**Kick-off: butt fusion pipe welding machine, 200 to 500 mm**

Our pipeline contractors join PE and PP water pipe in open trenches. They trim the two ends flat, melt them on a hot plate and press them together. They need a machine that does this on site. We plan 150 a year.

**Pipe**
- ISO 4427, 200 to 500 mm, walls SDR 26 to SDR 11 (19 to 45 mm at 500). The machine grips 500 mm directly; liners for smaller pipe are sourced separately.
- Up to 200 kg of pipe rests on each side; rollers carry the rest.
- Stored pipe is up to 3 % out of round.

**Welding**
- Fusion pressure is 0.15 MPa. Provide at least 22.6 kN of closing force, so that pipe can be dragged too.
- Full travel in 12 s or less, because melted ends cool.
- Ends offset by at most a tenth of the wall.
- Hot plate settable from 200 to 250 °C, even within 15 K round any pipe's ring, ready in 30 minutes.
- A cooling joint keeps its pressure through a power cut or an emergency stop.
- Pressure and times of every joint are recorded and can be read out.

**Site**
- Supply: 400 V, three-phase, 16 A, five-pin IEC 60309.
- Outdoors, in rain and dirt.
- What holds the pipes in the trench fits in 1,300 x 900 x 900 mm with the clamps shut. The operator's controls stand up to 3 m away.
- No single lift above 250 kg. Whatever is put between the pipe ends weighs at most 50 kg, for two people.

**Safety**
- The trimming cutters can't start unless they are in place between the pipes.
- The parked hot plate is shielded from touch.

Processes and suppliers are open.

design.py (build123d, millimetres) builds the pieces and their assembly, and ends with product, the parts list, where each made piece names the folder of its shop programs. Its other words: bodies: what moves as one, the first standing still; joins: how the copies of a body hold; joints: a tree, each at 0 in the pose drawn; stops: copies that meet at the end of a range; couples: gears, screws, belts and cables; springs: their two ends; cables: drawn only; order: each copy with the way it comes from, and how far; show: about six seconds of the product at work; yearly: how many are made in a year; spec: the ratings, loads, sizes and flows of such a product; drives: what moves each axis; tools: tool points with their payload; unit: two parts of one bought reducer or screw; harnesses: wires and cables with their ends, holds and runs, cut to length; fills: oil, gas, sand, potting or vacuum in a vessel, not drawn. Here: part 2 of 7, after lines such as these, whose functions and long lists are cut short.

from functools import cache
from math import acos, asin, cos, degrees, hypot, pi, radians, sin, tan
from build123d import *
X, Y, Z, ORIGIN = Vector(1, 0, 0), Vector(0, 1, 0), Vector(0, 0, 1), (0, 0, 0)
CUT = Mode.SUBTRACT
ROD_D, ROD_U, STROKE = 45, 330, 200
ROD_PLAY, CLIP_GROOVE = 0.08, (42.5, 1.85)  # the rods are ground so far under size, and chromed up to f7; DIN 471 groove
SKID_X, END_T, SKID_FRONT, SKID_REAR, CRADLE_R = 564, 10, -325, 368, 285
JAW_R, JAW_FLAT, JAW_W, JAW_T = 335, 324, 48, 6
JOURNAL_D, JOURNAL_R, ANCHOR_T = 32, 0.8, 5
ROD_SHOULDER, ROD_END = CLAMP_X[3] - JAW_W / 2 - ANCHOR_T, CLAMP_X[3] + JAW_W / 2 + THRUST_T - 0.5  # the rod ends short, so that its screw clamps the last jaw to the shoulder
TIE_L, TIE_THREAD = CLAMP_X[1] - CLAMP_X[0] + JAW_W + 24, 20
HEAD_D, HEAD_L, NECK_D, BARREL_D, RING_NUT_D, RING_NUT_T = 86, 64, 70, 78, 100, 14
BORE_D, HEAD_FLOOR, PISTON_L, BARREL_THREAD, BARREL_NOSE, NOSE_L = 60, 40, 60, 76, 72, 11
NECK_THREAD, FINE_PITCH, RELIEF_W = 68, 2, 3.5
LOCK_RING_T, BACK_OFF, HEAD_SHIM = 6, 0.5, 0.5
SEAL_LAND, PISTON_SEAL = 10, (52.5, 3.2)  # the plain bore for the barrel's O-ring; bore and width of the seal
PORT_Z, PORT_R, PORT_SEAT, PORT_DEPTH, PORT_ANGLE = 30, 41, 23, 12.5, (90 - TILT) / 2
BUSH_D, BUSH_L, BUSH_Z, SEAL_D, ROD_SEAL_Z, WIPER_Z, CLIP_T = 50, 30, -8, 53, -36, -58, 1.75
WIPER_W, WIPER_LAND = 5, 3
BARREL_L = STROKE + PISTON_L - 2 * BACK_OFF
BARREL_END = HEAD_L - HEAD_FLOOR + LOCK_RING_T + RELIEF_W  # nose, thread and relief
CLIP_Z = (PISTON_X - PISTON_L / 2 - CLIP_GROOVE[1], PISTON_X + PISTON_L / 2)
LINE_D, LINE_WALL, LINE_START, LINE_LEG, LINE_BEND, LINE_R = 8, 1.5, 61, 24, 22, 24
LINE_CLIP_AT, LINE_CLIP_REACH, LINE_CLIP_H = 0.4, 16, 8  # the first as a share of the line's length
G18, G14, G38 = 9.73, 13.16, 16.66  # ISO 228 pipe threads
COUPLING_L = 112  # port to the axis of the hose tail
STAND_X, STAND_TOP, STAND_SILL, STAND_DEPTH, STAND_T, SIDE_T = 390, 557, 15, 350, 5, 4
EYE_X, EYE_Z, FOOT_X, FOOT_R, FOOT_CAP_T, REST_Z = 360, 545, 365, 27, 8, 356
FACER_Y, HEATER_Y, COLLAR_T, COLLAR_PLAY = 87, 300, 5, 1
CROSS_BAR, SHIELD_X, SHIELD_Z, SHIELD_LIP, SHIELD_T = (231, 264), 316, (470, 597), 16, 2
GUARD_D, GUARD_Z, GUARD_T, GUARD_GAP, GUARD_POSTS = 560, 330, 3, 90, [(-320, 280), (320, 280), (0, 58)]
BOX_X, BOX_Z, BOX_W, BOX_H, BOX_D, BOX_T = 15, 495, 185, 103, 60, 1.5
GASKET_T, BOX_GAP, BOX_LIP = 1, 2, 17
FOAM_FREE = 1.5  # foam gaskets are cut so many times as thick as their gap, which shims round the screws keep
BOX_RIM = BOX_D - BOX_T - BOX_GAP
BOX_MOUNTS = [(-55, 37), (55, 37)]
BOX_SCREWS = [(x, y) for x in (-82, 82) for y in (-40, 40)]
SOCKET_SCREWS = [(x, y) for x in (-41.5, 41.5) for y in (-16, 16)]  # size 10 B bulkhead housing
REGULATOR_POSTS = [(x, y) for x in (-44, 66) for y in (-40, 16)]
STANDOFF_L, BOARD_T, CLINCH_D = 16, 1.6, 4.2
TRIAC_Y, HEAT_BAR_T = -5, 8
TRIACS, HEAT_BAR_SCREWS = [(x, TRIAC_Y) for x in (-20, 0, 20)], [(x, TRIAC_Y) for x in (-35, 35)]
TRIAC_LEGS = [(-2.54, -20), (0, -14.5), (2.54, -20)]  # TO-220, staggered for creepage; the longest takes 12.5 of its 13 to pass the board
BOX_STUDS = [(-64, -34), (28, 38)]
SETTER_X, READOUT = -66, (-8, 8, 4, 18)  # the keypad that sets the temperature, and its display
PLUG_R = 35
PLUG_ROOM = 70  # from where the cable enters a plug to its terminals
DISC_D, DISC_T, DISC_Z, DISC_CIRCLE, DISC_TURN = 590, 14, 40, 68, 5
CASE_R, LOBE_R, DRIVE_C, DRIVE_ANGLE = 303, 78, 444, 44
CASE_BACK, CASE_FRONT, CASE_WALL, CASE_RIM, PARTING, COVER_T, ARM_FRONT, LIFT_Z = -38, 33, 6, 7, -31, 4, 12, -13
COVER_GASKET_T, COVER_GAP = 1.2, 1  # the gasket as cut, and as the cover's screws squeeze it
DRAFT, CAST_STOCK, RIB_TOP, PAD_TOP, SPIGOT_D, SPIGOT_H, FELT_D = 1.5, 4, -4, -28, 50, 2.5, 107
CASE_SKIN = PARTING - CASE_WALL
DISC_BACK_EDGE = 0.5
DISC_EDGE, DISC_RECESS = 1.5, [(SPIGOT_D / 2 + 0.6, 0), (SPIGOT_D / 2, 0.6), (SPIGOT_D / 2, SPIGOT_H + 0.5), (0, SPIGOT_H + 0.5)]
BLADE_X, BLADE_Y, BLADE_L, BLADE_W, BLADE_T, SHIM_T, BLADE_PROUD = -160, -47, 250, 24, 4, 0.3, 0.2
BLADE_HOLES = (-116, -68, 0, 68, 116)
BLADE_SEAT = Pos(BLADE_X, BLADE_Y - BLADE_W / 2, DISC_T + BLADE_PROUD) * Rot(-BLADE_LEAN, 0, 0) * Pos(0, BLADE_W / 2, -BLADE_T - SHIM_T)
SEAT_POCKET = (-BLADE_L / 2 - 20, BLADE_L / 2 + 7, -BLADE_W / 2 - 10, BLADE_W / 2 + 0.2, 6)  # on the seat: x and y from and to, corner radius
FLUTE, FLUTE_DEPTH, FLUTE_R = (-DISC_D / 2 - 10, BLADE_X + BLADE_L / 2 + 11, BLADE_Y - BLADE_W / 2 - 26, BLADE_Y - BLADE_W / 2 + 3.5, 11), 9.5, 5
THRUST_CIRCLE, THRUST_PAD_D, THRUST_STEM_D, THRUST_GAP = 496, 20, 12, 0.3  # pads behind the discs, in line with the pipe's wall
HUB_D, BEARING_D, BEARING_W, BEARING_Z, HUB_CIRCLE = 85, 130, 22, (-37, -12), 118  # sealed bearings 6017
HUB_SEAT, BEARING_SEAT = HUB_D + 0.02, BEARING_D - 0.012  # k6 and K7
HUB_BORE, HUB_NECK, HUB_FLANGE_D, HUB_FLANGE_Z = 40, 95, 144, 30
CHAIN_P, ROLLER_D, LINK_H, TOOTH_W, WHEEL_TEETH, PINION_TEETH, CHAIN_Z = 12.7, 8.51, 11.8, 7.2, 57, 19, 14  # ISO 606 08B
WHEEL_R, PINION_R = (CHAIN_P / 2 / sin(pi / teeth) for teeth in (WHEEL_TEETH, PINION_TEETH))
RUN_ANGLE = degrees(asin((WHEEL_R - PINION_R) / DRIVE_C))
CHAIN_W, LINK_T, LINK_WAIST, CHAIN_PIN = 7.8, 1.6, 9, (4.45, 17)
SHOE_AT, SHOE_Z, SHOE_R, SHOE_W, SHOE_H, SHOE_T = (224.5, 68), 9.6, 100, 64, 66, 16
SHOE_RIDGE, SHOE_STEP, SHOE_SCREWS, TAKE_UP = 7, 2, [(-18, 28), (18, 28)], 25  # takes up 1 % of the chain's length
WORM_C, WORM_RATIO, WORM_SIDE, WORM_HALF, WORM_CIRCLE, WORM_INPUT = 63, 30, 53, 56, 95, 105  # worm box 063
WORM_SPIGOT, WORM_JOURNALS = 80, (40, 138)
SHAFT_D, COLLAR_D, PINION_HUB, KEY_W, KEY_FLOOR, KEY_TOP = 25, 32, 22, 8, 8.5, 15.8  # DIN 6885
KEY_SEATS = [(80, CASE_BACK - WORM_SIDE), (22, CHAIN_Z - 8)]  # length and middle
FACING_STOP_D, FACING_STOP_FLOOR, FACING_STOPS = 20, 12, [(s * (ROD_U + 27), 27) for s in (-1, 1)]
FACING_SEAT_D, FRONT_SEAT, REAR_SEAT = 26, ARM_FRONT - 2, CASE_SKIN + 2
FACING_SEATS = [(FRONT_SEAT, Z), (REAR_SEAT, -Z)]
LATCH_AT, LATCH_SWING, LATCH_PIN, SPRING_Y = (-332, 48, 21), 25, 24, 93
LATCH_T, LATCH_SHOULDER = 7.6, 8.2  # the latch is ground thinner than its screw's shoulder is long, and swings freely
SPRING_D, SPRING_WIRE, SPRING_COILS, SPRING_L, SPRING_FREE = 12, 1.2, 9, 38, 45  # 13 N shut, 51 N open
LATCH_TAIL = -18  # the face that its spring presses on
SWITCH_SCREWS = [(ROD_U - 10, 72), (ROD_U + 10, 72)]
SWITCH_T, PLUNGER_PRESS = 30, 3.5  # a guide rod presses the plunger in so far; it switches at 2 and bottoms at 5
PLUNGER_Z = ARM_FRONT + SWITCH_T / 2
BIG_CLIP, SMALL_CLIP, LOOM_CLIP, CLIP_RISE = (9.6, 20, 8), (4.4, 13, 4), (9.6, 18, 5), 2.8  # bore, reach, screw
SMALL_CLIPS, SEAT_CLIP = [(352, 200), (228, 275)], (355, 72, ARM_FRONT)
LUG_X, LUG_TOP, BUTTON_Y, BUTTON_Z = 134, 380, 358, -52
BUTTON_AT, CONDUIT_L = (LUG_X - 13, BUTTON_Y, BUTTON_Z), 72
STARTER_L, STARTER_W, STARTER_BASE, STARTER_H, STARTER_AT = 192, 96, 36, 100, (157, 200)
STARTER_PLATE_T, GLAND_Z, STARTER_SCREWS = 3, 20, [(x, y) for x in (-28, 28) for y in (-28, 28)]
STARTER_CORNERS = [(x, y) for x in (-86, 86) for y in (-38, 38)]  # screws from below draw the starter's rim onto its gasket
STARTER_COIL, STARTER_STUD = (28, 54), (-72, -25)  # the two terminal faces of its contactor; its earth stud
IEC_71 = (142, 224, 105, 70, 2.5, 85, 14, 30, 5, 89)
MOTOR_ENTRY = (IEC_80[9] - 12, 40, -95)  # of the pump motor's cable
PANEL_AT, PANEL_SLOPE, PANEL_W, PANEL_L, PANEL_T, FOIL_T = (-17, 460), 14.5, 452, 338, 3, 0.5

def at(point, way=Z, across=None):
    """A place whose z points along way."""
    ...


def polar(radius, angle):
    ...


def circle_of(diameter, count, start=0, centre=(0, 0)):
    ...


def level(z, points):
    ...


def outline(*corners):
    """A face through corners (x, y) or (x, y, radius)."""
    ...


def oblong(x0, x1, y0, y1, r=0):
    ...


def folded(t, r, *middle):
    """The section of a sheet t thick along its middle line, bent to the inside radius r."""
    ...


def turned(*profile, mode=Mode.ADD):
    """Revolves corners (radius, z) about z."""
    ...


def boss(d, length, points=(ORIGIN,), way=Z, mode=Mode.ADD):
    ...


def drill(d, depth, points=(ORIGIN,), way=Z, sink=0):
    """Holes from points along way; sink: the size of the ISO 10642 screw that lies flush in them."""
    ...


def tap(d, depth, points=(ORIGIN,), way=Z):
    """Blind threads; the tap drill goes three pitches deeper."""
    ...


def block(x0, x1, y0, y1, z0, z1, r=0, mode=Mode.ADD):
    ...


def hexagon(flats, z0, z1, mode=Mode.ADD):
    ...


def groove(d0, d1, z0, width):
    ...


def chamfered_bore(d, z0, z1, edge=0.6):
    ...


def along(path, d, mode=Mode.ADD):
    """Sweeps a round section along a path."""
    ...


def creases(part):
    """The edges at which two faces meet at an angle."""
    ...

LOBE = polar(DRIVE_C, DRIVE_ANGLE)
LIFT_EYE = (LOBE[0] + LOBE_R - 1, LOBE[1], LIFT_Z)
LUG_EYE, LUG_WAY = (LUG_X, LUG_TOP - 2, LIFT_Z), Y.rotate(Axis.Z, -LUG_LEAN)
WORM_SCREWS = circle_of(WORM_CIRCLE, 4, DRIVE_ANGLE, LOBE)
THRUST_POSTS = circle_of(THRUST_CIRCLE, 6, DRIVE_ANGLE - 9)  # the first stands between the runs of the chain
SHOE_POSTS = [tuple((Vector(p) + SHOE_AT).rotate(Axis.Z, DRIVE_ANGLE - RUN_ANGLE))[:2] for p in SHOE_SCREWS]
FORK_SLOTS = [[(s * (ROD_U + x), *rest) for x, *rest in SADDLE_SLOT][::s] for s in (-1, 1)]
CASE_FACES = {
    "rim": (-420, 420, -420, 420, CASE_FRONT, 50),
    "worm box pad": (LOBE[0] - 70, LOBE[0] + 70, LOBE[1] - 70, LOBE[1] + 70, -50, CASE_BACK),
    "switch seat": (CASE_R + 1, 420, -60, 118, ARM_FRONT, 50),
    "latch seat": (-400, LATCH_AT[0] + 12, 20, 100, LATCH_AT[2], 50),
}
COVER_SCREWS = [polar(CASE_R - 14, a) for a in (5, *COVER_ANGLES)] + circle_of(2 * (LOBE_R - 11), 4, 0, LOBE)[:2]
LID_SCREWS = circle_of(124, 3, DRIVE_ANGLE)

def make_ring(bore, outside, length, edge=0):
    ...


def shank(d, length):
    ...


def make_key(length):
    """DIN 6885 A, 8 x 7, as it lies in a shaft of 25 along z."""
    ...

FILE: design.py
# ================================================================ body: cylinders
def make_guide_rod():
    floor, width = CLIP_GROOVE
    r, journal = (ROD_D - ROD_PLAY) / 2, (JOURNAL_D - ROD_PLAY) / 2
    with BuildPart() as part:
        turned((0, -SKID_X), (r - 1.5, -SKID_X), (r, 4 - SKID_X), (r, ROD_SHOULDER - 4), (r - 1.5, ROD_SHOULDER),  # with lead-ins for the seals
               (journal, ROD_SHOULDER, JOURNAL_R), (journal, ROD_END - 1), (journal - 1, ROD_END), (0, ROD_END))
        for z in CLIP_Z:
            groove(floor, ROD_D, z, width)
        tap(16, 40, [(0, 0, -SKID_X)])
        tap(16, 40, [(0, 0, ROD_END)], -Z)
    return part.part


def make_piston():
    with BuildPart() as part:
        Cylinder((BORE_D - 0.6) / 2, PISTON_L)
        Hole(ROD_D / 2)
        chamfer(part.edges().filter_by(GeomType.CIRCLE), 0.4)
        groove(PISTON_SEAL[0], BORE_D, -PISTON_SEAL[1] / 2, PISTON_SEAL[1] + 0.1)  # ISO 7425-1 seal housing
        for z in (-25, 15):
            groove(57, BORE_D, z, 10)  # wear bands
        groove(ROD_D, 49, 7, 3.3)  # O-ring 45 x 2.5
    return part.part


def make_barrel(bore=BORE_D):
    end, nose, crest = BARREL_L / 2, (BARREL_NOSE - 0.08) / 2, BARREL_THREAD / 2
    shoulder, relief = end - BARREL_END, crest - 1.5
    with BuildPart() as part:
        turned((bore / 2, 0), (BARREL_D / 2, 0), (BARREL_D / 2, shoulder), (relief, shoulder), (relief, shoulder + RELIEF_W), (crest, shoulder + RELIEF_W),
               (crest, end - NOSE_L - 1.5), (relief, end - NOSE_L), (nose, end - NOSE_L), (nose, end - 0.5), (nose - 0.5, end), (BORE_D / 2 + 1, end), (bore / 2, end - 3 - 1.5 * (BORE_D - bore)))
        groove(BARREL_NOSE - 4, BARREL_NOSE, end - 5.3, 3.3)  # O-ring 68 x 2.5
        mirror(about=Plane.XY)
    return part.part


def make_cylinder_head():
    """z = 0 is the jaw's face, on which the shoulder bears through its shims; the neck runs through the jaw to its ring nut."""
    tip, neck, crest = -JAW_W - RING_NUT_T, (NECK_D - 0.06) / 2, NECK_THREAD / 2
    step, land = RELIEF_W - JAW_W - 1, HEAD_FLOOR + SEAL_LAND
    with BuildPart() as part:
        turned((0, tip), (crest - 1.5, tip), (crest, tip + 1.5), (crest, step), (neck - 0.5, step), (neck, step + 1), (neck, HEAD_SHIM),
               (HEAD_D / 2 - 0.5, HEAD_SHIM), (HEAD_D / 2, HEAD_SHIM + 0.5), (HEAD_D / 2, HEAD_L - 0.5), (HEAD_D / 2 - 0.5, HEAD_L), (0, HEAD_L))
        groove(NECK_THREAD - 3, NECK_D, step - RELIEF_W, RELIEF_W)
        groove(NECK_D - 1, NECK_D, HEAD_SHIM - 2, 2)  # lets the shoulder seat
        for d, floor in ((BARREL_THREAD, land), (BARREL_NOSE, HEAD_FLOOR), (53, BUSH_Z + BUSH_L), (BUSH_D, BUSH_Z), (ROD_D + 0.5, tip)):
            drill(d, HEAD_L - floor, [(0, 0, floor)])
        groove(BARREL_NOSE, BARREL_THREAD + 0.5, land, RELIEF_W)
        for d, mouth in ((BARREL_NOSE, land), (BUSH_D, BUSH_Z + BUSH_L)):  # lead-ins for O-ring and bush
            turned((d / 2, mouth - 1.5), (d / 2 + 0.6, mouth), (d / 2, mouth), mode=CUT)
        groove(ROD_D, SEAL_D, ROD_SEAL_Z, 7)
        groove(ROD_D, SEAL_D, WIPER_Z, WIPER_W)
        for angle in (-PORT_ANGLE, PORT_ANGLE):  # ISO 1179 ports G1/4
            out = Vector(*polar(1, angle))
            seat = [out * PORT_R + Z * PORT_Z]
            drill(PORT_SEAT, 5, seat, out)
            tap(G14, PORT_DEPTH, seat, -out)
    return part.part


def make_lock_ring():
    with BuildPart() as part:
        boss(HEAD_D, LOCK_RING_T)
        chamfer(part.edges().filter_by(GeomType.CIRCLE), 0.5)
        drill(BARREL_THREAD, LOCK_RING_T)
        for s in (-1, 1):
            drill(3, 2.5, [(0, s * HEAD_D / 2, LOCK_RING_T / 2)], Y * -s)  # for a hook spanner
    return part.part


def make_ring_nut():
    with BuildPart() as part:
        boss(RING_NUT_D, RING_NUT_T)
        chamfer(part.edges().filter_by(GeomType.CIRCLE), 1.5)
        drill(NECK_THREAD, RING_NUT_T)
        drill(7, 7, level(RING_NUT_T, circle_of(85, 4, 45)), -Z)  # for a pin spanner
    return part.part


def make_tie_rod():
    with BuildPart() as part:
        Cylinder(4, TIE_L)  # M8 at both ends
        chamfer(part.edges().filter_by(GeomType.CIRCLE), 0.5)
    return part.part


def cross_line_path():
    """From the rear cylinder round the lower jaw to the front one; the straights are for the bender's clamp."""
    with BuildLine(mode=Mode.PRIVATE) as path:
        leg = Line((ROD_U, -LINE_START), (ROD_U, -LINE_START - LINE_LEG))
        knee = JernArc(leg @ 1, leg % 1, LINE_R, -LINE_BEND)
        straight = Line(knee @ 1, knee @ 1 + (knee % 1) * 2 * LINE_D)
        mirror(about=Plane.YZ)
        TangentArc(straight @ 1, (-(straight @ 1).X, (straight @ 1).Y), tangent=straight % 1)
    return path.wire()


def make_cross_line():
    path = cross_line_path()
    with BuildPart() as part:
        along(path, LINE_D)
        along(path, LINE_D - 2 * LINE_WALL, CUT)
    return part.part


def line_clip_frame():
    """On the screw of a cross line's clip, with x toward the line."""
    path = cross_line_path()
    out = Z.cross(path % LINE_CLIP_AT)
    return at(path @ LINE_CLIP_AT - out * LINE_CLIP_REACH, Z, out)


def make_line_clip():
    """One half of a tube clamp; the two stay 0.4 apart, so the screw squeezes the tube."""
    with BuildPart() as part:
        block(-6, LINE_CLIP_REACH + LINE_D, -6, 6, 0, LINE_CLIP_H - 0.2, 2)
        drill(LINE_D, 12, [(LINE_CLIP_REACH, -6, LINE_CLIP_H)], Y)
        drill(5.3, LINE_CLIP_H)
    return part.part


def make_stud_fitting():
    """ISO 8434-1, 8 L to G1/4, with its nut and cutting ring."""
    with BuildPart() as part:
        boss(G14, 30, [(0, 0, -11)])
        hexagon(19, 0, 8)
        hexagon(17, 15, 30)
        drill(5, 41, [(0, 0, -11)])
        drill(LINE_D, 10, [(0, 0, LINE_START - PORT_R)])
    return part.part


def make_bleed_plug():
    """The front cylinder is fed from below, and is bled by these; the rear one sweeps its air out through the hoses to the tank."""
    with BuildPart() as part:
        turned((0, -11), (G14 / 2, -11), (G14 / 2, 0), (9, 0), (9, 4), (0, 4))
        hexagon(6, -2, 4, CUT)
    return part.part


def make_quick_coupling():
    """ISO 7241-1 A, coupled, with an elbow tail toward +x."""
    with BuildPart() as part:
        turned((0, -11), (G14 / 2, -11), (G14 / 2, 0), (9, 0), (9, 36), (17, 36), (17, 68), (9, 68), (9, COUPLING_L + 9), (0, COUPLING_L + 9))
        hexagon(19, 0, 20)
        hexagon(24, 68, 90)
        boss(17, 35, [(0, 0, COUPLING_L)], X)
        drill(6, COUPLING_L + 14, [(0, 0, -11)])
        drill(5, 35, [(0, 0, COUPLING_L)], X)
    return part.part


def make_dust_cap():
    """Hangs toward -y by its strap from the coupling."""
    with BuildPart() as part:
        boss(26, 3, [(0, 0, -1.5)])
        block(-3, 3, -165, 0, -1.5, 1.5)
        drill(17.4, 3, [(0, 0, -1.5)])
        boss(20, 24, [(0, -162, 0)], -Y)
        drill(16, 20, [(0, -166, 0)], -Y)
    return part.part


# ================================================================ stand
def stand_plate():
    """The outline that both plates share."""
    with BuildSketch() as sketch:
        add(outline((-STAND_X, STAND_SILL), (STAND_X, STAND_SILL), (STAND_X, EYE_Z), (EYE_X, STAND_TOP), (-EYE_X, STAND_TOP), (-STAND_X, EYE_Z)))
        with Locations((-EYE_X, EYE_Z), (EYE_X, EYE_Z)):
            Circle(STAND_X - EYE_X)
            Circle(21, mode=CUT)
        fillet([v for v in vertices() if abs(v.Y - STAND_TOP) < 0.1], 15)
        with Locations((-FOOT_X, FOOT_R), (FOOT_X, FOOT_R)):
            Circle(FOOT_R)
        add(outline((-288, 83, 20), (288, 83, 20), (308, 517, 20), (-308, 517, 20)), mode=CUT)
    return sketch.sketch


def make_stand_front():
    """Four horns on the cross bar take the wound cable."""
    with BuildPart() as part:
        with BuildSketch():
            add(oblong(0, 310, *CROSS_BAR))
            add(outline((127, 250), (150, 250), (150, 319, 4), (179, 319, 5), (179, 331, 5), (127, 331, 10)))
            add(outline((107, 250), (107, 158, 10), (157, 158, 5), (157, 170, 5), (128, 170, 4), (128, 250)))
            mirror(about=Plane.YZ)
            add(stand_plate())
            fillet([v for v in vertices() if round(v.Y) in CROSS_BAR], 8)
        extrude(amount=STAND_T)
        drill(6, STAND_T, [(BOX_X + x, BOX_Z + y, 0) for x, y in BOX_MOUNTS])  # M6
    return part.part


def make_stand_back():
    with BuildPart() as part:
        extrude(stand_plate(), STAND_T)
        drill(9, STAND_T, level(0, GUARD_POSTS))
    return part.part


def make_heat_shield():
    """Covers the top of the hot plate from behind; its lip leans back and leads the heater in."""
    y, (bottom, top) = STAND_DEPTH - SHIELD_T / 2, SHIELD_Z
    with BuildPart() as part:
        extrude(Plane.YZ * folded(SHIELD_T, 4, (y + SHIELD_LIP, top), (y, top - SHIELD_LIP), (y, bottom)), SHIELD_X, both=True)
        corners = part.edges().filter_by(lambda e: abs(e.length - SHIELD_T) < 0.01).group_by(Axis.Z)
        fillet(corners[0] + corners[-1], 15)
    return part.part


def make_plate_guard():
    """Bright sheet, which throws the heat back: one parts the hot plate from the facer, the other closes the stand's back."""
    with BuildPart() as part:
        with BuildSketch():
            with Locations((0, GUARD_Z)):
                Circle(GUARD_D / 2)
            (x, z), foot = GUARD_POSTS[1], GUARD_POSTS[2][1]
            add([oblong(-x - 16, x + 16, z - 22, z + 22, 14), oblong(-22, 22, foot - 16, z, 14)])
            add(oblong(-x, x, SHIELD_Z[1] - SHIELD_LIP, GUARD_Z + GUARD_D), mode=CUT)
        extrude(amount=GUARD_T)
        drill(9, GUARD_T, level(0, GUARD_POSTS))
    return part.part


def make_stand_side():
    with BuildPart() as part:
        block(0, STAND_DEPTH - STAND_T, 0, 160, 0, SIDE_T)
    return part.part


def make_stand_tube():
    """Two are the feet; two stand in for the guide rods under facer and heater."""
    with BuildPart() as part:
        add(make_ring(ROD_D - 5, ROD_D, STAND_DEPTH - STAND_T))
        # The seat switch's plunger hangs free in this vent, so that a parked facer can't start
        drill(14, ROD_D, [(0, -ROD_D / 2, FACER_Y - STAND_T - PLUNGER_Z)], Y)
    return part.part


def make_stand_collar():
    return make_ring(ROD_D + 0.2, 51, COLLAR_T)  # tube 51 x 2.9


def make_foot_cap():
    """Widens the plate's edge where it stands on the ground."""
    with BuildPart() as part:
        boss(2 * FOOT_R, FOOT_CAP_T)
    return part.part


def make_thermostat_box():
    """A tray with a lip on each side wall. The lower bend reliefs drain it; sealant closes the upper ones and the corner seams, and isn't drawn"""
    x, y, back, lip, relief = (BOX_W - BOX_T) / 2, (BOX_H - BOX_T) / 2, BOX_T / 2, BOX_RIM - BOX_T / 2, 2 * BOX_T + 0.5
    with BuildPart() as long_walls:
        extrude(Plane.YZ * folded(BOX_T, BOX_T, (-y, BOX_RIM), (-y, back), (y, back), (y, BOX_RIM)), BOX_W / 2, both=True)
        with GridLocations(BOX_W, 0, 2, 1):
            Box(2 * relief, BOX_H, 2 * relief, mode=CUT)
    with BuildPart() as part:
        extrude(Plane.XZ * folded(BOX_T, BOX_T, (BOX_LIP - x, lip), (-x, lip), (-x, back), (x, back), (x, lip), (x - BOX_LIP, lip)), BOX_H / 2 - BOX_T - 0.2, both=True)
        with GridLocations(0, BOX_H, 1, 2):
            Box(BOX_W, 2 * relief, 2 * relief, mode=CUT)
        add(long_walls.part)
        drill(6.6, BOX_T, level(0, BOX_MOUNTS))
        drill(CLINCH_D, BOX_T, level(0, REGULATOR_POSTS))
        drill(4.5, BOX_T, level(0, HEAT_BAR_SCREWS))
        drill(4, BOX_T, level(0, BOX_STUDS))
        drill(CLINCH_D, BOX_T, level(BOX_RIM, BOX_SCREWS), -Z)
        drill(16.2, BOX_T, [(-BOX_W / 2, 0, BOX_D / 2 + 4)], X)
    return part.part


def make_box_gasket():
    x, y, thickness = BOX_W / 2, BOX_H / 2, FOAM_FREE * BOX_GAP
    with BuildPart() as part:
        block(-x, x, -y, y, 0, thickness, 2)
        block(BOX_LIP - x, x - BOX_LIP, 7 - y, y - 7, 0, thickness, 5, CUT)
        drill(6.2, thickness, level(0, BOX_SCREWS))
    return part.part


def make_thermostat_cover():
    """Its two skirts stiffen it and keep rain off the gasket."""
    y, z = BOX_H / 2 + 1.5 * BOX_T, BOX_D - BOX_T / 2
    with BuildPart() as part:
        extrude(Plane.YZ * folded(BOX_T, BOX_T, (-y, z - 10), (-y, z), (y, z), (y, z - 10)), BOX_W / 2, both=True)
        block(-33, 33, -17.5, 17.5, 0, BOX_D, 2, CUT)
        extrude(Pos(SETTER_X, 0) * Face(oblong(*READOUT).outer_wire().offset_2d(0.5)), BOX_D, mode=CUT)
        drill(3.4, BOX_T, level(BOX_D, BOX_SCREWS), -Z)
        drill(CLINCH_D, BOX_T, level(BOX_D, SOCKET_SCREWS), -Z)
    return part.part


def make_thermostat_keypad():
    """A sealed foil with an up and a down key; its display, behind a clear window, shows the set and the true temperature."""
    with BuildPart() as part:
        block(-16, 16, -23, 23, 0, FOIL_T, 2)
        block(*READOUT, -7, FOIL_T + 0.3)
        boss(10, FOIL_T + 0.8, [(x, -11, 0) for x in (-7, 7)])
    return part.part


def make_heat_bar():
    """Spreads the triacs' 17 W into the box and the stand."""
    with BuildPart() as part:
        block(-42, 42, TRIAC_Y - 12.5, TRIAC_Y + 12.5, 0, HEAT_BAR_T)
        drill(3, HEAT_BAR_T, level(0, TRIACS))  # M3
        drill(4, HEAT_BAR_T, level(0, HEAT_BAR_SCREWS))  # M4
    return part.part


def make_triac():
    """TO-220, origin under the hole of its insulated tab; the legs are bent up to the board."""
    with BuildPart() as part:
        block(-5, 5, -12.6, 2.8, 0, 1.3)
        block(-5, 5, -12.6, -3.6, 0, 4.5)
        for x, y in TRIAC_LEGS:
            block(x - 0.4, x + 0.4, y, -12, 2.4, 2.9)
            block(x - 0.4, x + 0.4, y - 0.25, y + 0.25, 2.4, STANDOFF_L - BOX_T - HEAT_BAR_T)
        drill(3.7, 1.3)
    return part.part


def bare_board(posts):
    (x0, y0), (x1, y1) = posts[0], posts[-1]
    with BuildPart() as part:
        block(x0 - 6, x1 + 6, y0 - 6, y1 + 6, 0, BOARD_T, 2)
        drill(3.2, BOARD_T, level(0, posts))
    return part.part


def make_regulator_board():
    return bare_board(REGULATOR_POSTS)


def make_heater_socket():
    """Size 10 B bulkhead housing, its flap shut."""
    with BuildPart() as part:
        block(-36.5, 36.5, -21.5, 21.5, 0, 26, 5)
        block(-36.5, 36.5, -23, 23, 26, 36, 6)
        fillet(part.edges().group_by(Axis.Z)[-1], 3)
        block(-46.5, 46.5, -21.5, 21.5, 0, 4, 4)
        block(-32, 32, -17, 17, -12, 0, 2)
        block(-12, 12, -33, -20, 18, 32, 3)
        boss(5, 80, [(-40, 0, 22)], X)  # the lever's pivots
        drill(3.4, 4, level(0, SOCKET_SCREWS))
    return part.part


def make_socket_lever():
    with BuildPart() as part:
        extrude(Pos(0, 0, 17) * folded(2, 5, (-37.5, -10), (-37.5, 27), (37.5, 27), (37.5, -10)), 10)
        block(-34, 34, 24, 32, 20, 34, 3)
        drill(5.05, 80, [(-40, 0, 22)], X)
    return part.part


def make_power_plug():
    """IEC 60309, 16 A, five pins; z = 0 is where the cable enters its gland."""
    with BuildPart() as part:
        turned((12.5, 22), (17, 22), (23, 30, 6), (26, 78), (26, 92), (28, 92), (28, 128), (25, 128), (25, 94), (0, 94), (0, PLUG_ROOM), (21, PLUG_ROOM), (19, 32), (12.5, 32))
        boss(5, 32, level(94, circle_of(26.5, 5)))
    return part.part


def make_plug_gland():
    with BuildPart() as part:
        turned((4.5, 0), (16, 0, 2), (19, 20), (17, 22), (12.5, 22), (12.5, 30), (4.5, 30))
    return part.part


def make_plug_ring():
    """The bayonet ring."""
    with BuildPart() as part:
        turned((26, 78), (PLUG_R, 78, 3), (PLUG_R, 98), (PLUG_R - 3, 98), (PLUG_R - 3, 92), (26, 92))
    return part.part


def make_heater_plug():
    """Size 10 B hood; z = 0 is where the cable enters its gland."""
    with BuildPart() as part:
        block(-36.5, 36.5, -21.5, 21.5, 25, 82, 5)
        block(-33, 33, -18, 18, 33, PLUG_ROOM, 3, CUT)
        drill(20, 8, [(0, 0, 25)])  # M20 x 1.5
    return part.part


# ================================================================ facer
@cache
def teardrop(inset):
    """The housing's outline round discs and pinion; a waist leaves room for the rod under the pinion."""
    top, side = DRIVE_ANGLE + degrees(acos((CASE_R - LOBE_R) / DRIVE_C)), -15
    lobe = [Vector(*LOBE) + Vector(*polar(LOBE_R, a)) for a in (side, DRIVE_ANGLE, top)]
    with BuildSketch() as sketch:
        with BuildLine():
            ThreePointArc(polar(CASE_R, top), polar(-CASE_R, DRIVE_ANGLE), polar(CASE_R, 18))
            Polyline(polar(CASE_R, 18), lobe[0] + Vector(*polar(125, side - 90)), lobe[0])
            ThreePointArc(*lobe)
            Line(lobe[2], polar(CASE_R, top))
        make_face()
        fillet([v for v in vertices() if 0 < v.Y < LOBE[1] - LOBE_R], 20)
        if inset:
            offset(amount=-inset)
    return sketch.sketch


def drafted(face, z0, z1):
    """A solid that narrows from a face at z0 toward z1."""
    solid = Solid.extrude_taper(face.face(), Z * abs(z1 - z0), DRAFT)
    return Pos(0, 0, z0) * (solid if z1 > z0 else solid.mirror(Plane.XY))


def both_halves(face, back, front):
    """Cast metal that is widest at the parting."""
    add([drafted(face, PARTING, back), drafted(face, PARTING, front)])


def cast_rib(top):
    """The section of a rib that runs along x on the housing's floor."""
    foot = 2.5 + (top - PARTING) * tan(radians(DRAFT))
    return Plane.YZ * outline((-foot, PARTING), (foot, PARTING), (2.5, top, 1.5), (-2.5, top, 1.5))


def cast_bosses(d, top, points):
    """Bosses on the housing's floor, with their draft and root fillet."""
    foot = d / 2 + (top - PARTING) * tan(radians(DRAFT))
    section = outline((0, PARTING - 1), (foot + 4, PARTING - 1), (foot + 4, PARTING), (foot, PARTING, 3), (d / 2, top, 1.5), (0, top))
    add([Pos(*p) * Solid.revolve(Plane.XZ * section, 360, Axis.Z) for p in points])


def blend(part, radius, where):
    """Fillets the inside corners whose middles lie where asked."""
    fillet([e for e in creases(part.part) if where(e.center()) and e.is_interior], radius)


def cored_hole(d, centre):
    lean = 60 * tan(radians(DRAFT))
    add(Pos(*centre, PARTING) * Solid.revolve(Plane.XZ * outline((0, -60), (d / 2 + lean, -60), (d / 2, 0), (d / 2 + lean, 60), (0, 60)), 360, Axis.Z), mode=CUT)


@cache
def facer_casting():
    """As it leaves the sand, with stock on rim, pads, saddles and seats. The mould parts at the floor."""
    top, lean = CASE_FRONT + CAST_STOCK, (CASE_FRONT - PARTING) * tan(radians(DRAFT))
    spring_seat, room = LATCH_AT[0] + LATCH_TAIL + SPRING_L - 7, teardrop(CASE_RIM / 2).face()
    with BuildPart() as part:
        both_halves(teardrop(-lean), CASE_SKIN, top)
        add(drafted(oblong(spring_seat, -275, SPRING_Y - 11, SPRING_Y + 11, 4), PARTING, top))
        for s in (-1, 1):  # saddles
            slot = ROD_D / 2 - CAST_STOCK
            corners = (260, -45), (ROD_U - slot, -45, 3), (ROD_U - slot, slot, 17), (ROD_U + slot, slot, 17), (ROD_U + slot, -45, 3), (376, -45, 8), (376, 84, 15), (260, 135)
            both_halves(outline(*[(s * x, *rest) for x, *rest in corners]), CASE_SKIN, ARM_FRONT + CAST_STOCK * (s > 0))
        add(drafted(oblong(LATCH_AT[0] - 11, LATCH_AT[0] + 11, LATCH_AT[1] - 11, LATCH_AT[1] + LATCH_PIN + 10, 10), ARM_FRONT - 1, LATCH_AT[2] + CAST_STOCK))
        blend(part, 3, lambda p: p.Z > CASE_SKIN + 0.1)
        both_halves(outline((LUG_X - 14, 330), (LUG_X + 14, 337), (LUG_X + 14, LUG_TOP + 2, 4), (LUG_X - 14, LUG_TOP + 2, 4)), BUTTON_Z - 16, 6)
        blend(part, 3, lambda p: p.Z > CASE_SKIN + 0.1 and abs(p.X - LUG_X) < 20)
        with BuildLine(Plane.XY.offset(PARTING)) as handle:
            FilletPolyline((-48, 295), (-48, 326), (LUG_X, 369), radius=18)
        along(handle.wire(), 14)
        add(drafted(teardrop(CASE_RIM), top, PARTING), mode=CUT)
        add([drafted(Pos(*p) * Face(Wire.make_circle(11)), PARTING, top) for p in COVER_SCREWS])
        for k in range(6):  # ribs; the first takes the chain's pull to a cross rib at the worm box
            extrude(Rot(0, 0, DRIVE_ANGLE + 60 * k) * Pos(60, 0) * cast_rib(RIB_TOP), (CASE_R - 3 if k else DRIVE_C - 76) - 60)
        extrude(Rot(0, 0, DRIVE_ANGLE) * Pos(DRIVE_C - 76, -132) * Rot(0, 0, 90) * cast_rib(RIB_TOP + 7), 263)
        add(drafted(Face(Wire.make_circle(BEARING_D / 2 + 12)), PARTING, BEARING_Z[1] + BEARING_W))
        blend(part, 4, lambda p: p.Z > PARTING + 1 and room.is_inside((p.X, p.Y)))
        blend(part, 3, lambda p: abs(p.Z - PARTING) < 0.1 and room.is_inside((p.X, p.Y)))
        cast_bosses(116, PAD_TOP + 3, [LOBE])
        with Locations(at((*LOBE, CASE_SKIN + 1), -Z)):
            Cone(68, 55, CAST_STOCK + 2, align=(Align.CENTER, Align.CENTER, Align.MIN))
        cast_bosses(20, SHOE_Z + CAST_STOCK, SHOE_POSTS)
        cast_bosses(THRUST_PAD_D - 4, top, THRUST_POSTS)
        with Locations(*[at(p, -Z) for p in level(CASE_SKIN + 1, THRUST_POSTS)]):
            Cone(THRUST_PAD_D - 3, THRUST_PAD_D / 2, CAST_STOCK + 1, align=(Align.CENTER, Align.CENTER, Align.MIN))
        cored_hole(BEARING_D - 10 - 2 * CAST_STOCK, (0, 0))
        cored_hole(WORM_SPIGOT - 2 * CAST_STOCK, LOBE)
    return part.part


def make_facer_housing():
    with BuildPart() as part:
        add(facer_casting())
        for x0, x1, y0, y1, z0, z1 in CASE_FACES.values():
            block(x0, x1, y0, y1, z0, z1, mode=CUT)
        for slot in FORK_SLOTS:
            extrude(Pos(0, 0, CASE_BACK) * outline(*slot), CASE_FRONT - CASE_BACK, mode=CUT)
        for z, way in FACING_SEATS:
            drill(FACING_SEAT_D, CAST_STOCK, level(z, FACING_STOPS), way)
            tap(8, 16, level(z, FACING_STOPS), -way)
        drill(26, 2 * CAST_STOCK, level(SHOE_Z, SHOE_POSTS))
        drill(2 * THRUST_PAD_D, CAST_STOCK, level(CASE_BACK, THRUST_POSTS), -Z)
        drill(THRUST_STEM_D, COVER_T + 2, level(CASE_BACK, THRUST_POSTS))
        drill(BEARING_D - 10, 60, [(0, 0, CASE_BACK)])
        drill(BEARING_SEAT, 30, [(0, 0, BEARING_Z[0] + BEARING_W)], -Z)  # housing seats 6017, K7
        drill(BEARING_SEAT, 30, [(0, 0, BEARING_Z[1])])
        drill(WORM_SPIGOT, 15, [(*LOBE, CASE_BACK)])  # spigot and screws of the worm box 063
        drill(9, PAD_TOP - CASE_BACK, level(CASE_BACK, WORM_SCREWS))
        drill(14, 5, level(PAD_TOP, WORM_SCREWS))
        tap(5, 14, level(CASE_FRONT, COVER_SCREWS), -Z)
        tap(6, 15, level(SHOE_Z, SHOE_POSTS), -Z)
        tap(8, 16, [LATCH_AT], -Z)
        drill(6, 16, [Vector(LATCH_AT) + Y * LATCH_PIN], -Z)
        drill(13, 8, [(LATCH_AT[0] + LATCH_TAIL + SPRING_L, SPRING_Y, LATCH_AT[2] + LATCH_T / 2)], -X)
        tap(4, 12, level(ARM_FRONT, SWITCH_SCREWS) + [SEAT_CLIP], -Z)
        drill(4, CASE_WALL, level(CASE_SKIN, SMALL_CLIPS))  # M4
        drill(27, 5, [LIFT_EYE], X)
        drill(10, 24, [LIFT_EYE], -X)  # M10
        extrude(at(LUG_EYE, LUG_WAY, Z) * oblong(-60, 25, -20, 20), 10, mode=CUT)
        tap(8, 16, [LUG_EYE], -LUG_WAY)
        drill(25, 5, [BUTTON_AT], -X)
        drill(16, 30, [BUTTON_AT], X)  # M16 x 1.5 for button and conduit
    return part.part


def make_facer_gasket():
    with BuildPart() as part:
        extrude(teardrop(0), COVER_GASKET_T)
        extrude(teardrop(CASE_RIM), COVER_GASKET_T, mode=CUT)
        boss(19, COVER_GASKET_T, level(0, COVER_SCREWS))
        drill(6, COVER_GASKET_T, level(0, COVER_SCREWS))
    return part.part


def make_facer_cover():
    with BuildPart() as part:
        extrude(teardrop(0), COVER_T)
        drill(FELT_D, COVER_T)
        drill(THRUST_STEM_D, COVER_T, level(0, THRUST_POSTS))
        drill(98, COVER_T, [(*LOBE, 0)])  # to grease the chain
        drill(5.5, COVER_T, level(COVER_T, COVER_SCREWS), -Z, sink=5)
        drill(3, COVER_T, [(LOBE[0] + x, LOBE[1] + y, 0) for x, y in LID_SCREWS])  # M3
    return part.part

def make_thrust_pad():
    """A disc that the pipe bends runs on these. The stems of the front ones reach through the cover to posts of the housing, which lead the thrust to the rear ones."""
    stem, r, high = (THRUST_STEM_D + 0.1) / 2, THRUST_PAD_D / 2, DISC_Z + CASE_BACK - THRUST_GAP
    with BuildPart() as part:
        turned((0, -COVER_T - 1), (stem - 0.5, -COVER_T - 1), (stem, -COVER_T), (stem, 0), (r, 0), (r, high), (0, high))
    return part.part


def make_facing_stop(seat, tip):
    """Its screw lies sunk in it."""
    length = abs(tip - seat)
    with BuildPart() as part:
        boss(FACING_STOP_D, length)
        chamfer(part.edges().sort_by(Axis.Z)[-1], 0.5)
        drill(9, length)
        drill(14, length, [(0, 0, FACING_STOP_FLOOR)])
    return part.part


def make_inspection_lid():
    with BuildPart() as part:
        boss(148, 3)
        drill(3.4, 3, level(3, LID_SCREWS), -Z, sink=3)
    return part.part


def make_facer_hub():
    """Its neck centres the chain wheel on one side of the flange, and runs in the felt ring on the other."""
    shoulder, flange, end = BEARING_Z[1] + BEARING_W, CHAIN_Z + TOOTH_W, DISC_Z + SPIGOT_H
    seat, neck, rim, spigot = HUB_SEAT / 2, (HUB_NECK - 0.06) / 2, HUB_FLANGE_D / 2, (SPIGOT_D - 0.06) / 2
    with BuildPart() as part:  # shaft seats 6017
        turned((HUB_BORE / 2, -end), (spigot - 0.5, -end), (spigot, 0.5 - end), (spigot, -DISC_Z), (seat - 0.6, -DISC_Z), (seat, 2 - DISC_Z), (seat, shoulder), (neck - 0.5, shoulder), (neck, shoulder + 0.5),
               (neck, flange), (rim, flange), (rim, HUB_FLANGE_Z - 1), (rim - 1, HUB_FLANGE_Z), (neck, HUB_FLANGE_Z), (neck, DISC_Z - 1), (neck - 1, DISC_Z), (spigot, DISC_Z), (spigot, end - 0.5), (spigot - 0.5, end), (HUB_BORE / 2, end))
        drill(9, HUB_FLANGE_Z - flange, level(HUB_FLANGE_Z, circle_of(HUB_CIRCLE, 6, DRIVE_ANGLE)), -Z, sink=8)
        for s in (-1, 1):
            tap(10, 22, level(s * DISC_Z, circle_of(DISC_CIRCLE, 4, DISC_TURN + 15)), Z * -s)
    return part.part


def make_hub_spacer():
    """One lies between the inner rings; through the other the rear disc clamps them."""
    return make_ring(HUB_D + 0.2, HUB_NECK, DISC_Z + BEARING_Z[0])


def tooth_gap(teeth, radius):
    """Flank, roller seat and flank of the gap on +x, to ISO 606."""
    seat, flank, half = ROLLER_D / 2 + 0.1, round(0.15 * ROLLER_D * (teeth + 2)), (135 - 90 / teeth) / 2
    x, y = polar(seat, 180 - half)
    with BuildLine() as gap:
        root = ThreePointArc((radius + x, -y), (radius - seat, 0), (radius + x, y))
        mirror(JernArc(root @ 1, root % 1, flank, degrees(5.5 / flank)), Plane.XZ)
    return gap.wire()


def sprocket(teeth, radius):
    tip = radius + 2.5
    turned((0, 0), (tip - 4, 0), (tip, 1.3), (tip, TOOTH_W - 1.3), (tip - 4, TOOTH_W), (0, TOOTH_W))
    gap = Solid.extrude(Face(tooth_gap(teeth, radius).close()), Z * TOOTH_W)
    with PolarLocations(0, teeth):
        add(gap, mode=CUT)


def make_chain_wheel():
    with BuildPart() as part:
        sprocket(WHEEL_TEETH, WHEEL_R)
        chamfered_bore(HUB_NECK, 0, TOOTH_W)
        drill(8, TOOTH_W, level(0, circle_of(HUB_CIRCLE, 6)))  # M8
    return part.part


def make_chain_pinion(bore=SHAFT_D):
    with BuildPart() as part:  # keyed hub 25
        sprocket(PINION_TEETH, PINION_R)
        turned((0, -PINION_HUB), (24, -PINION_HUB), (25, 1 - PINION_HUB), (25, 0, 1.5), (28, 0), (28, 1), (0, 1))
        chamfered_bore(bore, -PINION_HUB, TOOTH_W)
        block(0, KEY_TOP, -KEY_W / 2, KEY_W / 2, -PINION_HUB, TOOTH_W, mode=CUT)
    return part.part


def chain_pins():
    """Round the wheel, along the tight run, round the pinion, and back over the shoe; x runs from the wheel to the pinion."""
    ride, pins = SHOE_R + ROLLER_D / 2, []
    wheel = circle_of(2 * WHEEL_R, WHEEL_TEETH)[11:45]
    pinion = (circle_of(2 * PINION_R, PINION_TEETH, 0, (DRIVE_C, 0)) * 2)[15:25]
    shoe = [(Y * SHOE_R + SHOE_AT + polar(ride, 270 + k * degrees(CHAIN_P / ride))).rotate(Axis.Z, -RUN_ANGLE) for k in (1.5, 0.5, -0.5, -1.5)]
    for seated, following in ((wheel, pinion), (pinion, shoe), (shoe, wheel)):
        run = Vector(following[0]) - seated[-1]
        links = round(run.length / CHAIN_P)
        pins += [Vector(p) for p in seated] + [run * (k / links) + seated[-1] for k in range(1, links)]
    return pins


def make_chain():
    pins, (pin_d, pin_l) = chain_pins(), CHAIN_PIN
    links = [at((a + b) / 2, Z, b - a) for a, b in zip(pins, pins[1:] + pins[:1])]
    with BuildPart() as plate:
        boss(LINK_H, LINK_T, [(s * CHAIN_P / 2, 0, -LINK_T / 2) for s in (-1, 1)])
        Box(CHAIN_P, LINK_WAIST, LINK_T)
    inner = (CHAIN_W + LINK_T) / 2
    with BuildPart() as part:
        add([link * Pos(0, 0, s * (inner + k % 2 * (LINK_T + 0.1))) * plate.part for k, link in enumerate(links) for s in (-1, 1)])
        boss(ROLLER_D, CHAIN_W, [p - Z * CHAIN_W / 2 for p in pins])
        boss(pin_d, pin_l, [p - Z * pin_l / 2 for p in pins])
    return part.part


def shoe_outline(back):
    with BuildSketch() as sketch:
        with Locations((0, SHOE_R)):
            Circle(SHOE_R - back)
        add(oblong(-SHOE_W / 2, SHOE_W / 2, -1, SHOE_H), mode=Mode.INTERSECT)
        fillet(vertices(), 5)
    return sketch.sketch


def make_chain_shoe():
    """Pushed against the slack run, then screwed tight; the rollers run on its ridge, between the link plates."""
    with BuildPart() as part:
        extrude(shoe_outline(SHOE_STEP), SHOE_T)
        extrude(Pos(0, 0, SHOE_T / 2) * shoe_outline(0), SHOE_RIDGE / 2, both=True)
        with BuildSketch():
            with Locations(*[(x, y + TAKE_UP / 2 - 1) for x, y in SHOE_SCREWS]):
                SlotCenterToCenter(TAKE_UP + 2, 7.5, rotation=90)
        extrude(amount=SHOE_T, mode=CUT)
    return part.part


def make_drive_shaft():
    rear, shoulder, front = CASE_BACK - WORM_SIDE - WORM_HALF + 0.5, CASE_BACK - WORM_SIDE + WORM_HALF, CHAIN_Z + TOOTH_W - 0.5
    r, collar, seat = (SHAFT_D - 0.04) / 2, COLLAR_D / 2, CHAIN_Z - PINION_HUB
    with BuildPart() as part:  # keyed shaft 25
        turned((0, rear), (r - 1, rear), (r, rear + 1), (r, shoulder), (collar - 0.5, shoulder), (collar, shoulder + 0.5), (collar, seat - 0.5), (collar - 0.5, seat), (r, seat), (r, front - 1), (r - 1, front), (0, front))
        for length, z in KEY_SEATS:
            add(make_key(length).moved(Pos(0, 0, z)), mode=CUT)
        tap(8, 18, [(0, 0, rear)])
        tap(8, 18, [(0, 0, front)], -Z)
    return part.part


def make_front_disc():
    with BuildPart() as flute:
        extrude(Pos(0, 0, DISC_T) * oblong(*FLUTE), -FLUTE_DEPTH)
        fillet(flute.edges().group_by(Axis.Z)[0], FLUTE_R)
    with BuildPart() as part:
        boss(DISC_D, DISC_T)
        chamfer(part.edges().sort_by(Axis.Z)[-1], DISC_EDGE)
        chamfer(part.edges().sort_by(Axis.Z)[0], DISC_BACK_EDGE)
        turned((0, 0), *DISC_RECESS, mode=CUT)
        add(flute.part, mode=CUT)
        extrude(BLADE_SEAT * oblong(*SEAT_POCKET), DISC_T, mode=CUT)
        drill(11, DISC_T, level(DISC_T, circle_of(DISC_CIRCLE, 4, 15)), -Z, sink=10)
        drill(5, DISC_T, [(BLADE_SEAT * Pos(x, 0)).position for x in BLADE_HOLES], -BLADE_SEAT.z_axis.direction)  # M5
    return part.part


def make_rear_disc():
    with BuildPart() as part:
        add(make_front_disc())
        mirror(about=Plane.XY, mode=Mode.REPLACE)
    return part.part


def make_blade():
    """Double edged: both long edges are bevelled underneath. On its sloping seat the spare edge lies 2.7 under the disc's face."""
    half = BLADE_W / 2
    with BuildPart() as part:
        extrude(Plane.YZ * outline((4 - half, 0), (half - 4, 0), (half, BLADE_T), (-half, BLADE_T)), BLADE_L / 2, both=True)
        drill(5.5, BLADE_T, [(x, 0, BLADE_T) for x in BLADE_HOLES], -Z, sink=5)
    return part.part


def make_blade_shim():
    with BuildPart() as part:
        block(-BLADE_L / 2, BLADE_L / 2, -8, 8, 0, SHIM_T)
        drill(5.5, SHIM_T, [(x, 0, 0) for x in BLADE_HOLES])
    return part.part


def make_facer_latch():
    """Origin on its pivot. The hook is raked back by 8 degrees, so that a pull draws it shut; the sloping nose rides over the rod. Its shank passes outside the facing stop."""
    x, y, hook = LATCH_TAIL, SPRING_Y - LATCH_AT[1], -LATCH_AT[1] - ROD_D / 2 - 1
    short = degrees(0.95 / LATCH_PIN)  # the slot is wider than its stop pin
    with BuildPart() as part:
        with BuildSketch():
            add(outline((-54, -124, 4), (-40, -124, 3), (8, hook - 2.5, 1), (8, hook + 0.6), (-37, hook - 5.7, 4), (-37, -7, 8), (13, -14, 8), (13, 36, 10), (x, 36, 2),
                        (x, y - 2.4), (x + 8, y - 2.4), (x + 8, y + 2.4), (x, y + 2.4), (x, 104, 8), (x - 18, 104, 8), (-54, 0, 60)))
            Circle(5, mode=CUT)
            SlotArc(Edge.make_circle(LATCH_PIN, start_angle=90 + short, end_angle=90 + LATCH_SWING - short), 8, mode=CUT)
        extrude(amount=LATCH_T)
    return part.part


def make_shoulder_screw():
    with BuildPart() as part:
        turned(*shank(8, 13), (4, 0), (4.975, 0), (4.975, LATCH_SHOULDER), (8, LATCH_SHOULDER), (8, LATCH_SHOULDER + 7), (0, LATCH_SHOULDER + 7))
        hexagon(5, LATCH_SHOULDER + 3, LATCH_SHOULDER + 7, CUT)
    return part.part


def make_latch_spring():
    return make_ring(SPRING_D - 2 * SPRING_WIRE, SPRING_D, SPRING_L)


def make_seat_switch():
    """Origin on the rod's axis."""
    with BuildPart() as part:
        block(-15, 15, 36, 82, 0, SWITCH_T, 2)
        drill(8.1, 18, [(0, 36, SWITCH_T / 2)], Y)
        drill(4.3, SWITCH_T, [(x - ROD_U, y, 0) for x, y in SWITCH_SCREWS])
    return part.part


def make_switch_plunger():
    with BuildPart() as part:
        turned((0, 0), (4, 0, 2), (4, 28.5), (0, 28.5))
    return part.part


def make_run_button():
    with BuildPart() as part:
        turned((0, -10), (8, -10), (8, 0), (12, 0), (12, 22, 2), (9, 22), (9, 32, 4), (0, 32))
    return part.part


def make_button_conduit():
    """Screws into the lug behind the button, M16 x 1.5."""
    with BuildPart() as part:
        turned((6, 0), (7, 0), (8, 1), (8, CONDUIT_L), (6.8, CONDUIT_L), (6, CONDUIT_L - 0.8))
    return part.part


def foot_hole(d, side):
    """The tapped hole in the side of a motor's pad for a foot."""
    return -0.35 * d, 0.4 * d * side, MOTOR_ENTRY[2]


def make_motor(d, length, flange, spigot, rise, circle, shaft, shaft_l, key, box):
    """z = 0 is the flange's seat; the terminal box lies toward +x."""
    r, cowl = d / 2, 72 - length
    with BuildPart() as part:
        with BuildSketch(Plane.XY.offset(-length)):  # fan cowl
            Rectangle(d - 8, d - 8)
            chamfer(vertices(), 28)
            fillet(vertices(), 14)
        extrude(amount=length + cowl)
        fillet(part.edges().group_by(Axis.Z)[0], 10)
        turned((0, rise), (spigot / 2, rise), (spigot / 2, 0), (flange / 2, 0), (flange / 2, -10, 6), (r - 5, -30, 6), (r - 5, -42), (r - 10, -42), (r - 10, cowl), (0, cowl))
        with BuildSketch(Plane.XY.offset(cowl)):
            with PolarLocations(r - 7, 28):
                Rectangle(12, 3)
        extrude(amount=-42 - cowl)
        boss(14, 16, level(-44, circle_of(d - 6, 4, 45)))
        block(-17, 17, r - 15, r + 1, -120, -70)  # for the rating plate
        for s in (-1, 1):  # pads for feet
            block(2 - r, -r / 2, *sorted((s * 0.6 * r, foot_hole(d, s)[1])), cowl + 8, -52, 2)
            drill(5, 8, [foot_hole(d, s)], Y * -s)  # M5
        extrude(Plane.YZ.offset(r - 24) * oblong(-40, 40, -135, -55, 8), box - r + 24)
        drill(66, 22, [(box, 0, -95)], -X)  # the room of its terminal box, and the terminal board
        block(box - 22, box - 4, -34, -14, -119, -71)
        for grille in range(24, d - 45, 18):
            groove(grille, grille + 10, -length, 2)
        drill(shaft + 0.1, length - 40, [(0, 0, rise)], -Z)
        drill(0.42 * d + 1, 90.2, [(0, 0, -44.9)], -Z)
        drill(6, 14, level(0, circle_of(circle, 4, 45)), -Z)  # M6
        drill(5, 12, [(box, y, z) for y in (-28, 28) for z in (-123, -67)], -X)  # M5
    return part.part


def make_facer_motor():
    """Its terminal box is drawn out into a plinth for the starter."""
    with BuildPart() as part:
        add(make_motor(*IEC_71))
        extrude(Plane.YZ.offset(IEC_71[9]) * (oblong(-41, 41, -151, -43, 8) - oblong(-36, 36, -131, -59, 4)), -42)
    return part.part


def make_motor_shaft(d, length, flange, spigot, rise, circle, shaft, shaft_l, key, box):
    with BuildPart() as part:
        boss(shaft, shaft_l + length - 45, [(0, 0, 45 - length)])
        boss(0.42 * d, 90, [(0, 0, -45)], -Z)  # rotor
        block(0, shaft / 2 + key / 2 - 0.5, -key / 2, key / 2, 6, shaft_l - 2)
    return part.part


def make_worm_box():
    """Size 063 with an IEC 71 B14 input toward +y; the output lies along z."""
    with BuildPart() as part:
        block(-66, 66, -72, 72, -43, 43, 22)
        block(-34, 8, 60, 96, -43, 43, 5)
        block(0, WORM_C, 60, 97, -6, 6)
        boss(110, 2 * WORM_SIDE, [(0, 0, -WORM_SIDE)])
        boss(79.95, 2 * WORM_HALF, [(0, 0, -WORM_HALF)])
        for d, y0, y1 in ((70, -78, 72), (78, -86, -78), (62, 72, WORM_INPUT), (112, WORM_INPUT - 8, WORM_INPUT)):
            boss(d, y1 - y0, [(WORM_C, y0, 0)], Y)
        for z in (-18, -2, 14):  # cooling ribs
            block(WORM_C, WORM_C + 38, -72, 66, z, z + 4)
        drill(40.1, 2 * WORM_HALF, [(0, 0, -WORM_HALF)])
        for s in (-1, 1):
            drill(8, 14, level(s * WORM_SIDE, circle_of(WORM_CIRCLE, 8)), Z * -s)  # M8
        drill(IEC_71[3] + 0.05, 3, [(WORM_C, WORM_INPUT, 0)], -Y)
        drill(25.1, 150, [(WORM_C, WORM_INPUT, 0)], -Y)
        drill(42.1, 12, [(WORM_C, WORM_INPUT - z, 0) for z in WORM_JOURNALS], -Y)
        drill(100, 24, [(0, 0, -12)])
        drill(6.6, 8, [(WORM_C + x, WORM_INPUT, z) for x, z in circle_of(IEC_71[5], 4, 45)], -Y)
    return part.part


def make_worm_wheel():
    with BuildPart() as part:
        Cylinder(20, 2 * WORM_HALF)
        Cylinder(49.5, 23.8)
        chamfered_bore(SHAFT_D, -WORM_HALF, WORM_HALF)
        block(0, KEY_TOP, -KEY_W / 2, KEY_W / 2, -WORM_HALF, WORM_HALF, mode=CUT)
    return part.part


def make_worm():
    with BuildPart() as part:
        boss(25, 146, [(0, 0, 4)])
        boss(42, 12, [(0, 0, z) for z in WORM_JOURNALS])  # its two bearings
        drill(14, 32)
        block(0, 9.3, -2.5, 2.5, 0, 32, mode=CUT)
    return part.part


def make_lead_clip(bore, reach, screw):
    """A lined P-clip; the cable runs along y."""
    middle = [(reach, -7, bore / 2 + CLIP_RISE)]
    with BuildPart() as part:
        block(-7, reach, -7, 7, 0, 2)
        boss(bore + 5.4, 14, middle, Y)
        drill(bore, 14, middle, Y)
        drill(screw + 0.4, 2)
    return part.part


def starter_shell(z0, z1, room0, room1):
    block(-STARTER_L / 2, STARTER_L / 2, -STARTER_W / 2, STARTER_W / 2, z0, z1, 8)
    block(3 - STARTER_L / 2, STARTER_L / 2 - 3, 3 - STARTER_W / 2, STARTER_W / 2 - 3, room0, room1, 5, CUT)


def make_starter_plate():
    """Takes the place of the motor's terminal cover, and carries the starter."""
    with BuildPart() as part:
        block(-STARTER_L / 2 - 2, STARTER_L / 2 + 2, -STARTER_W / 2 - 2, STARTER_W / 2 + 2, 0, STARTER_PLATE_T, 10)
        drill(5.5, STARTER_PLATE_T, level(0, STARTER_SCREWS + STARTER_CORNERS))
        drill(36, STARTER_PLATE_T)
        drill(4, STARTER_PLATE_T, [(*STARTER_STUD, 0)])
    return part.part


def make_motor_gasket():
    """Seals the starter plate to the motor's terminal box."""
    thickness = FOAM_FREE * GASKET_T
    with BuildPart() as part:
        block(-52, 56, -41, 41, 0, thickness, 8)
        drill(60, thickness)
        drill(10.2, thickness, level(0, STARTER_SCREWS))
    return part.part


def starter_openings(thickness):
    """For the motor's wires, and for the earth stud with its ring terminal."""
    drill(30, thickness)
    extrude(Pos(*STARTER_STUD) * oblong(-9, 32, -9, 9, 9), thickness, mode=CUT)


def make_starter_gasket():
    """Lies under the starter's whole floor, and so closes round each opening and screw."""
    thickness = FOAM_FREE * GASKET_T
    with BuildPart() as part:
        block(-STARTER_L / 2, STARTER_L / 2, -STARTER_W / 2, STARTER_W / 2, 0, thickness, 8)
        starter_openings(thickness)
        drill(10.2, thickness, level(0, STARTER_SCREWS + STARTER_CORNERS))
    return part.part
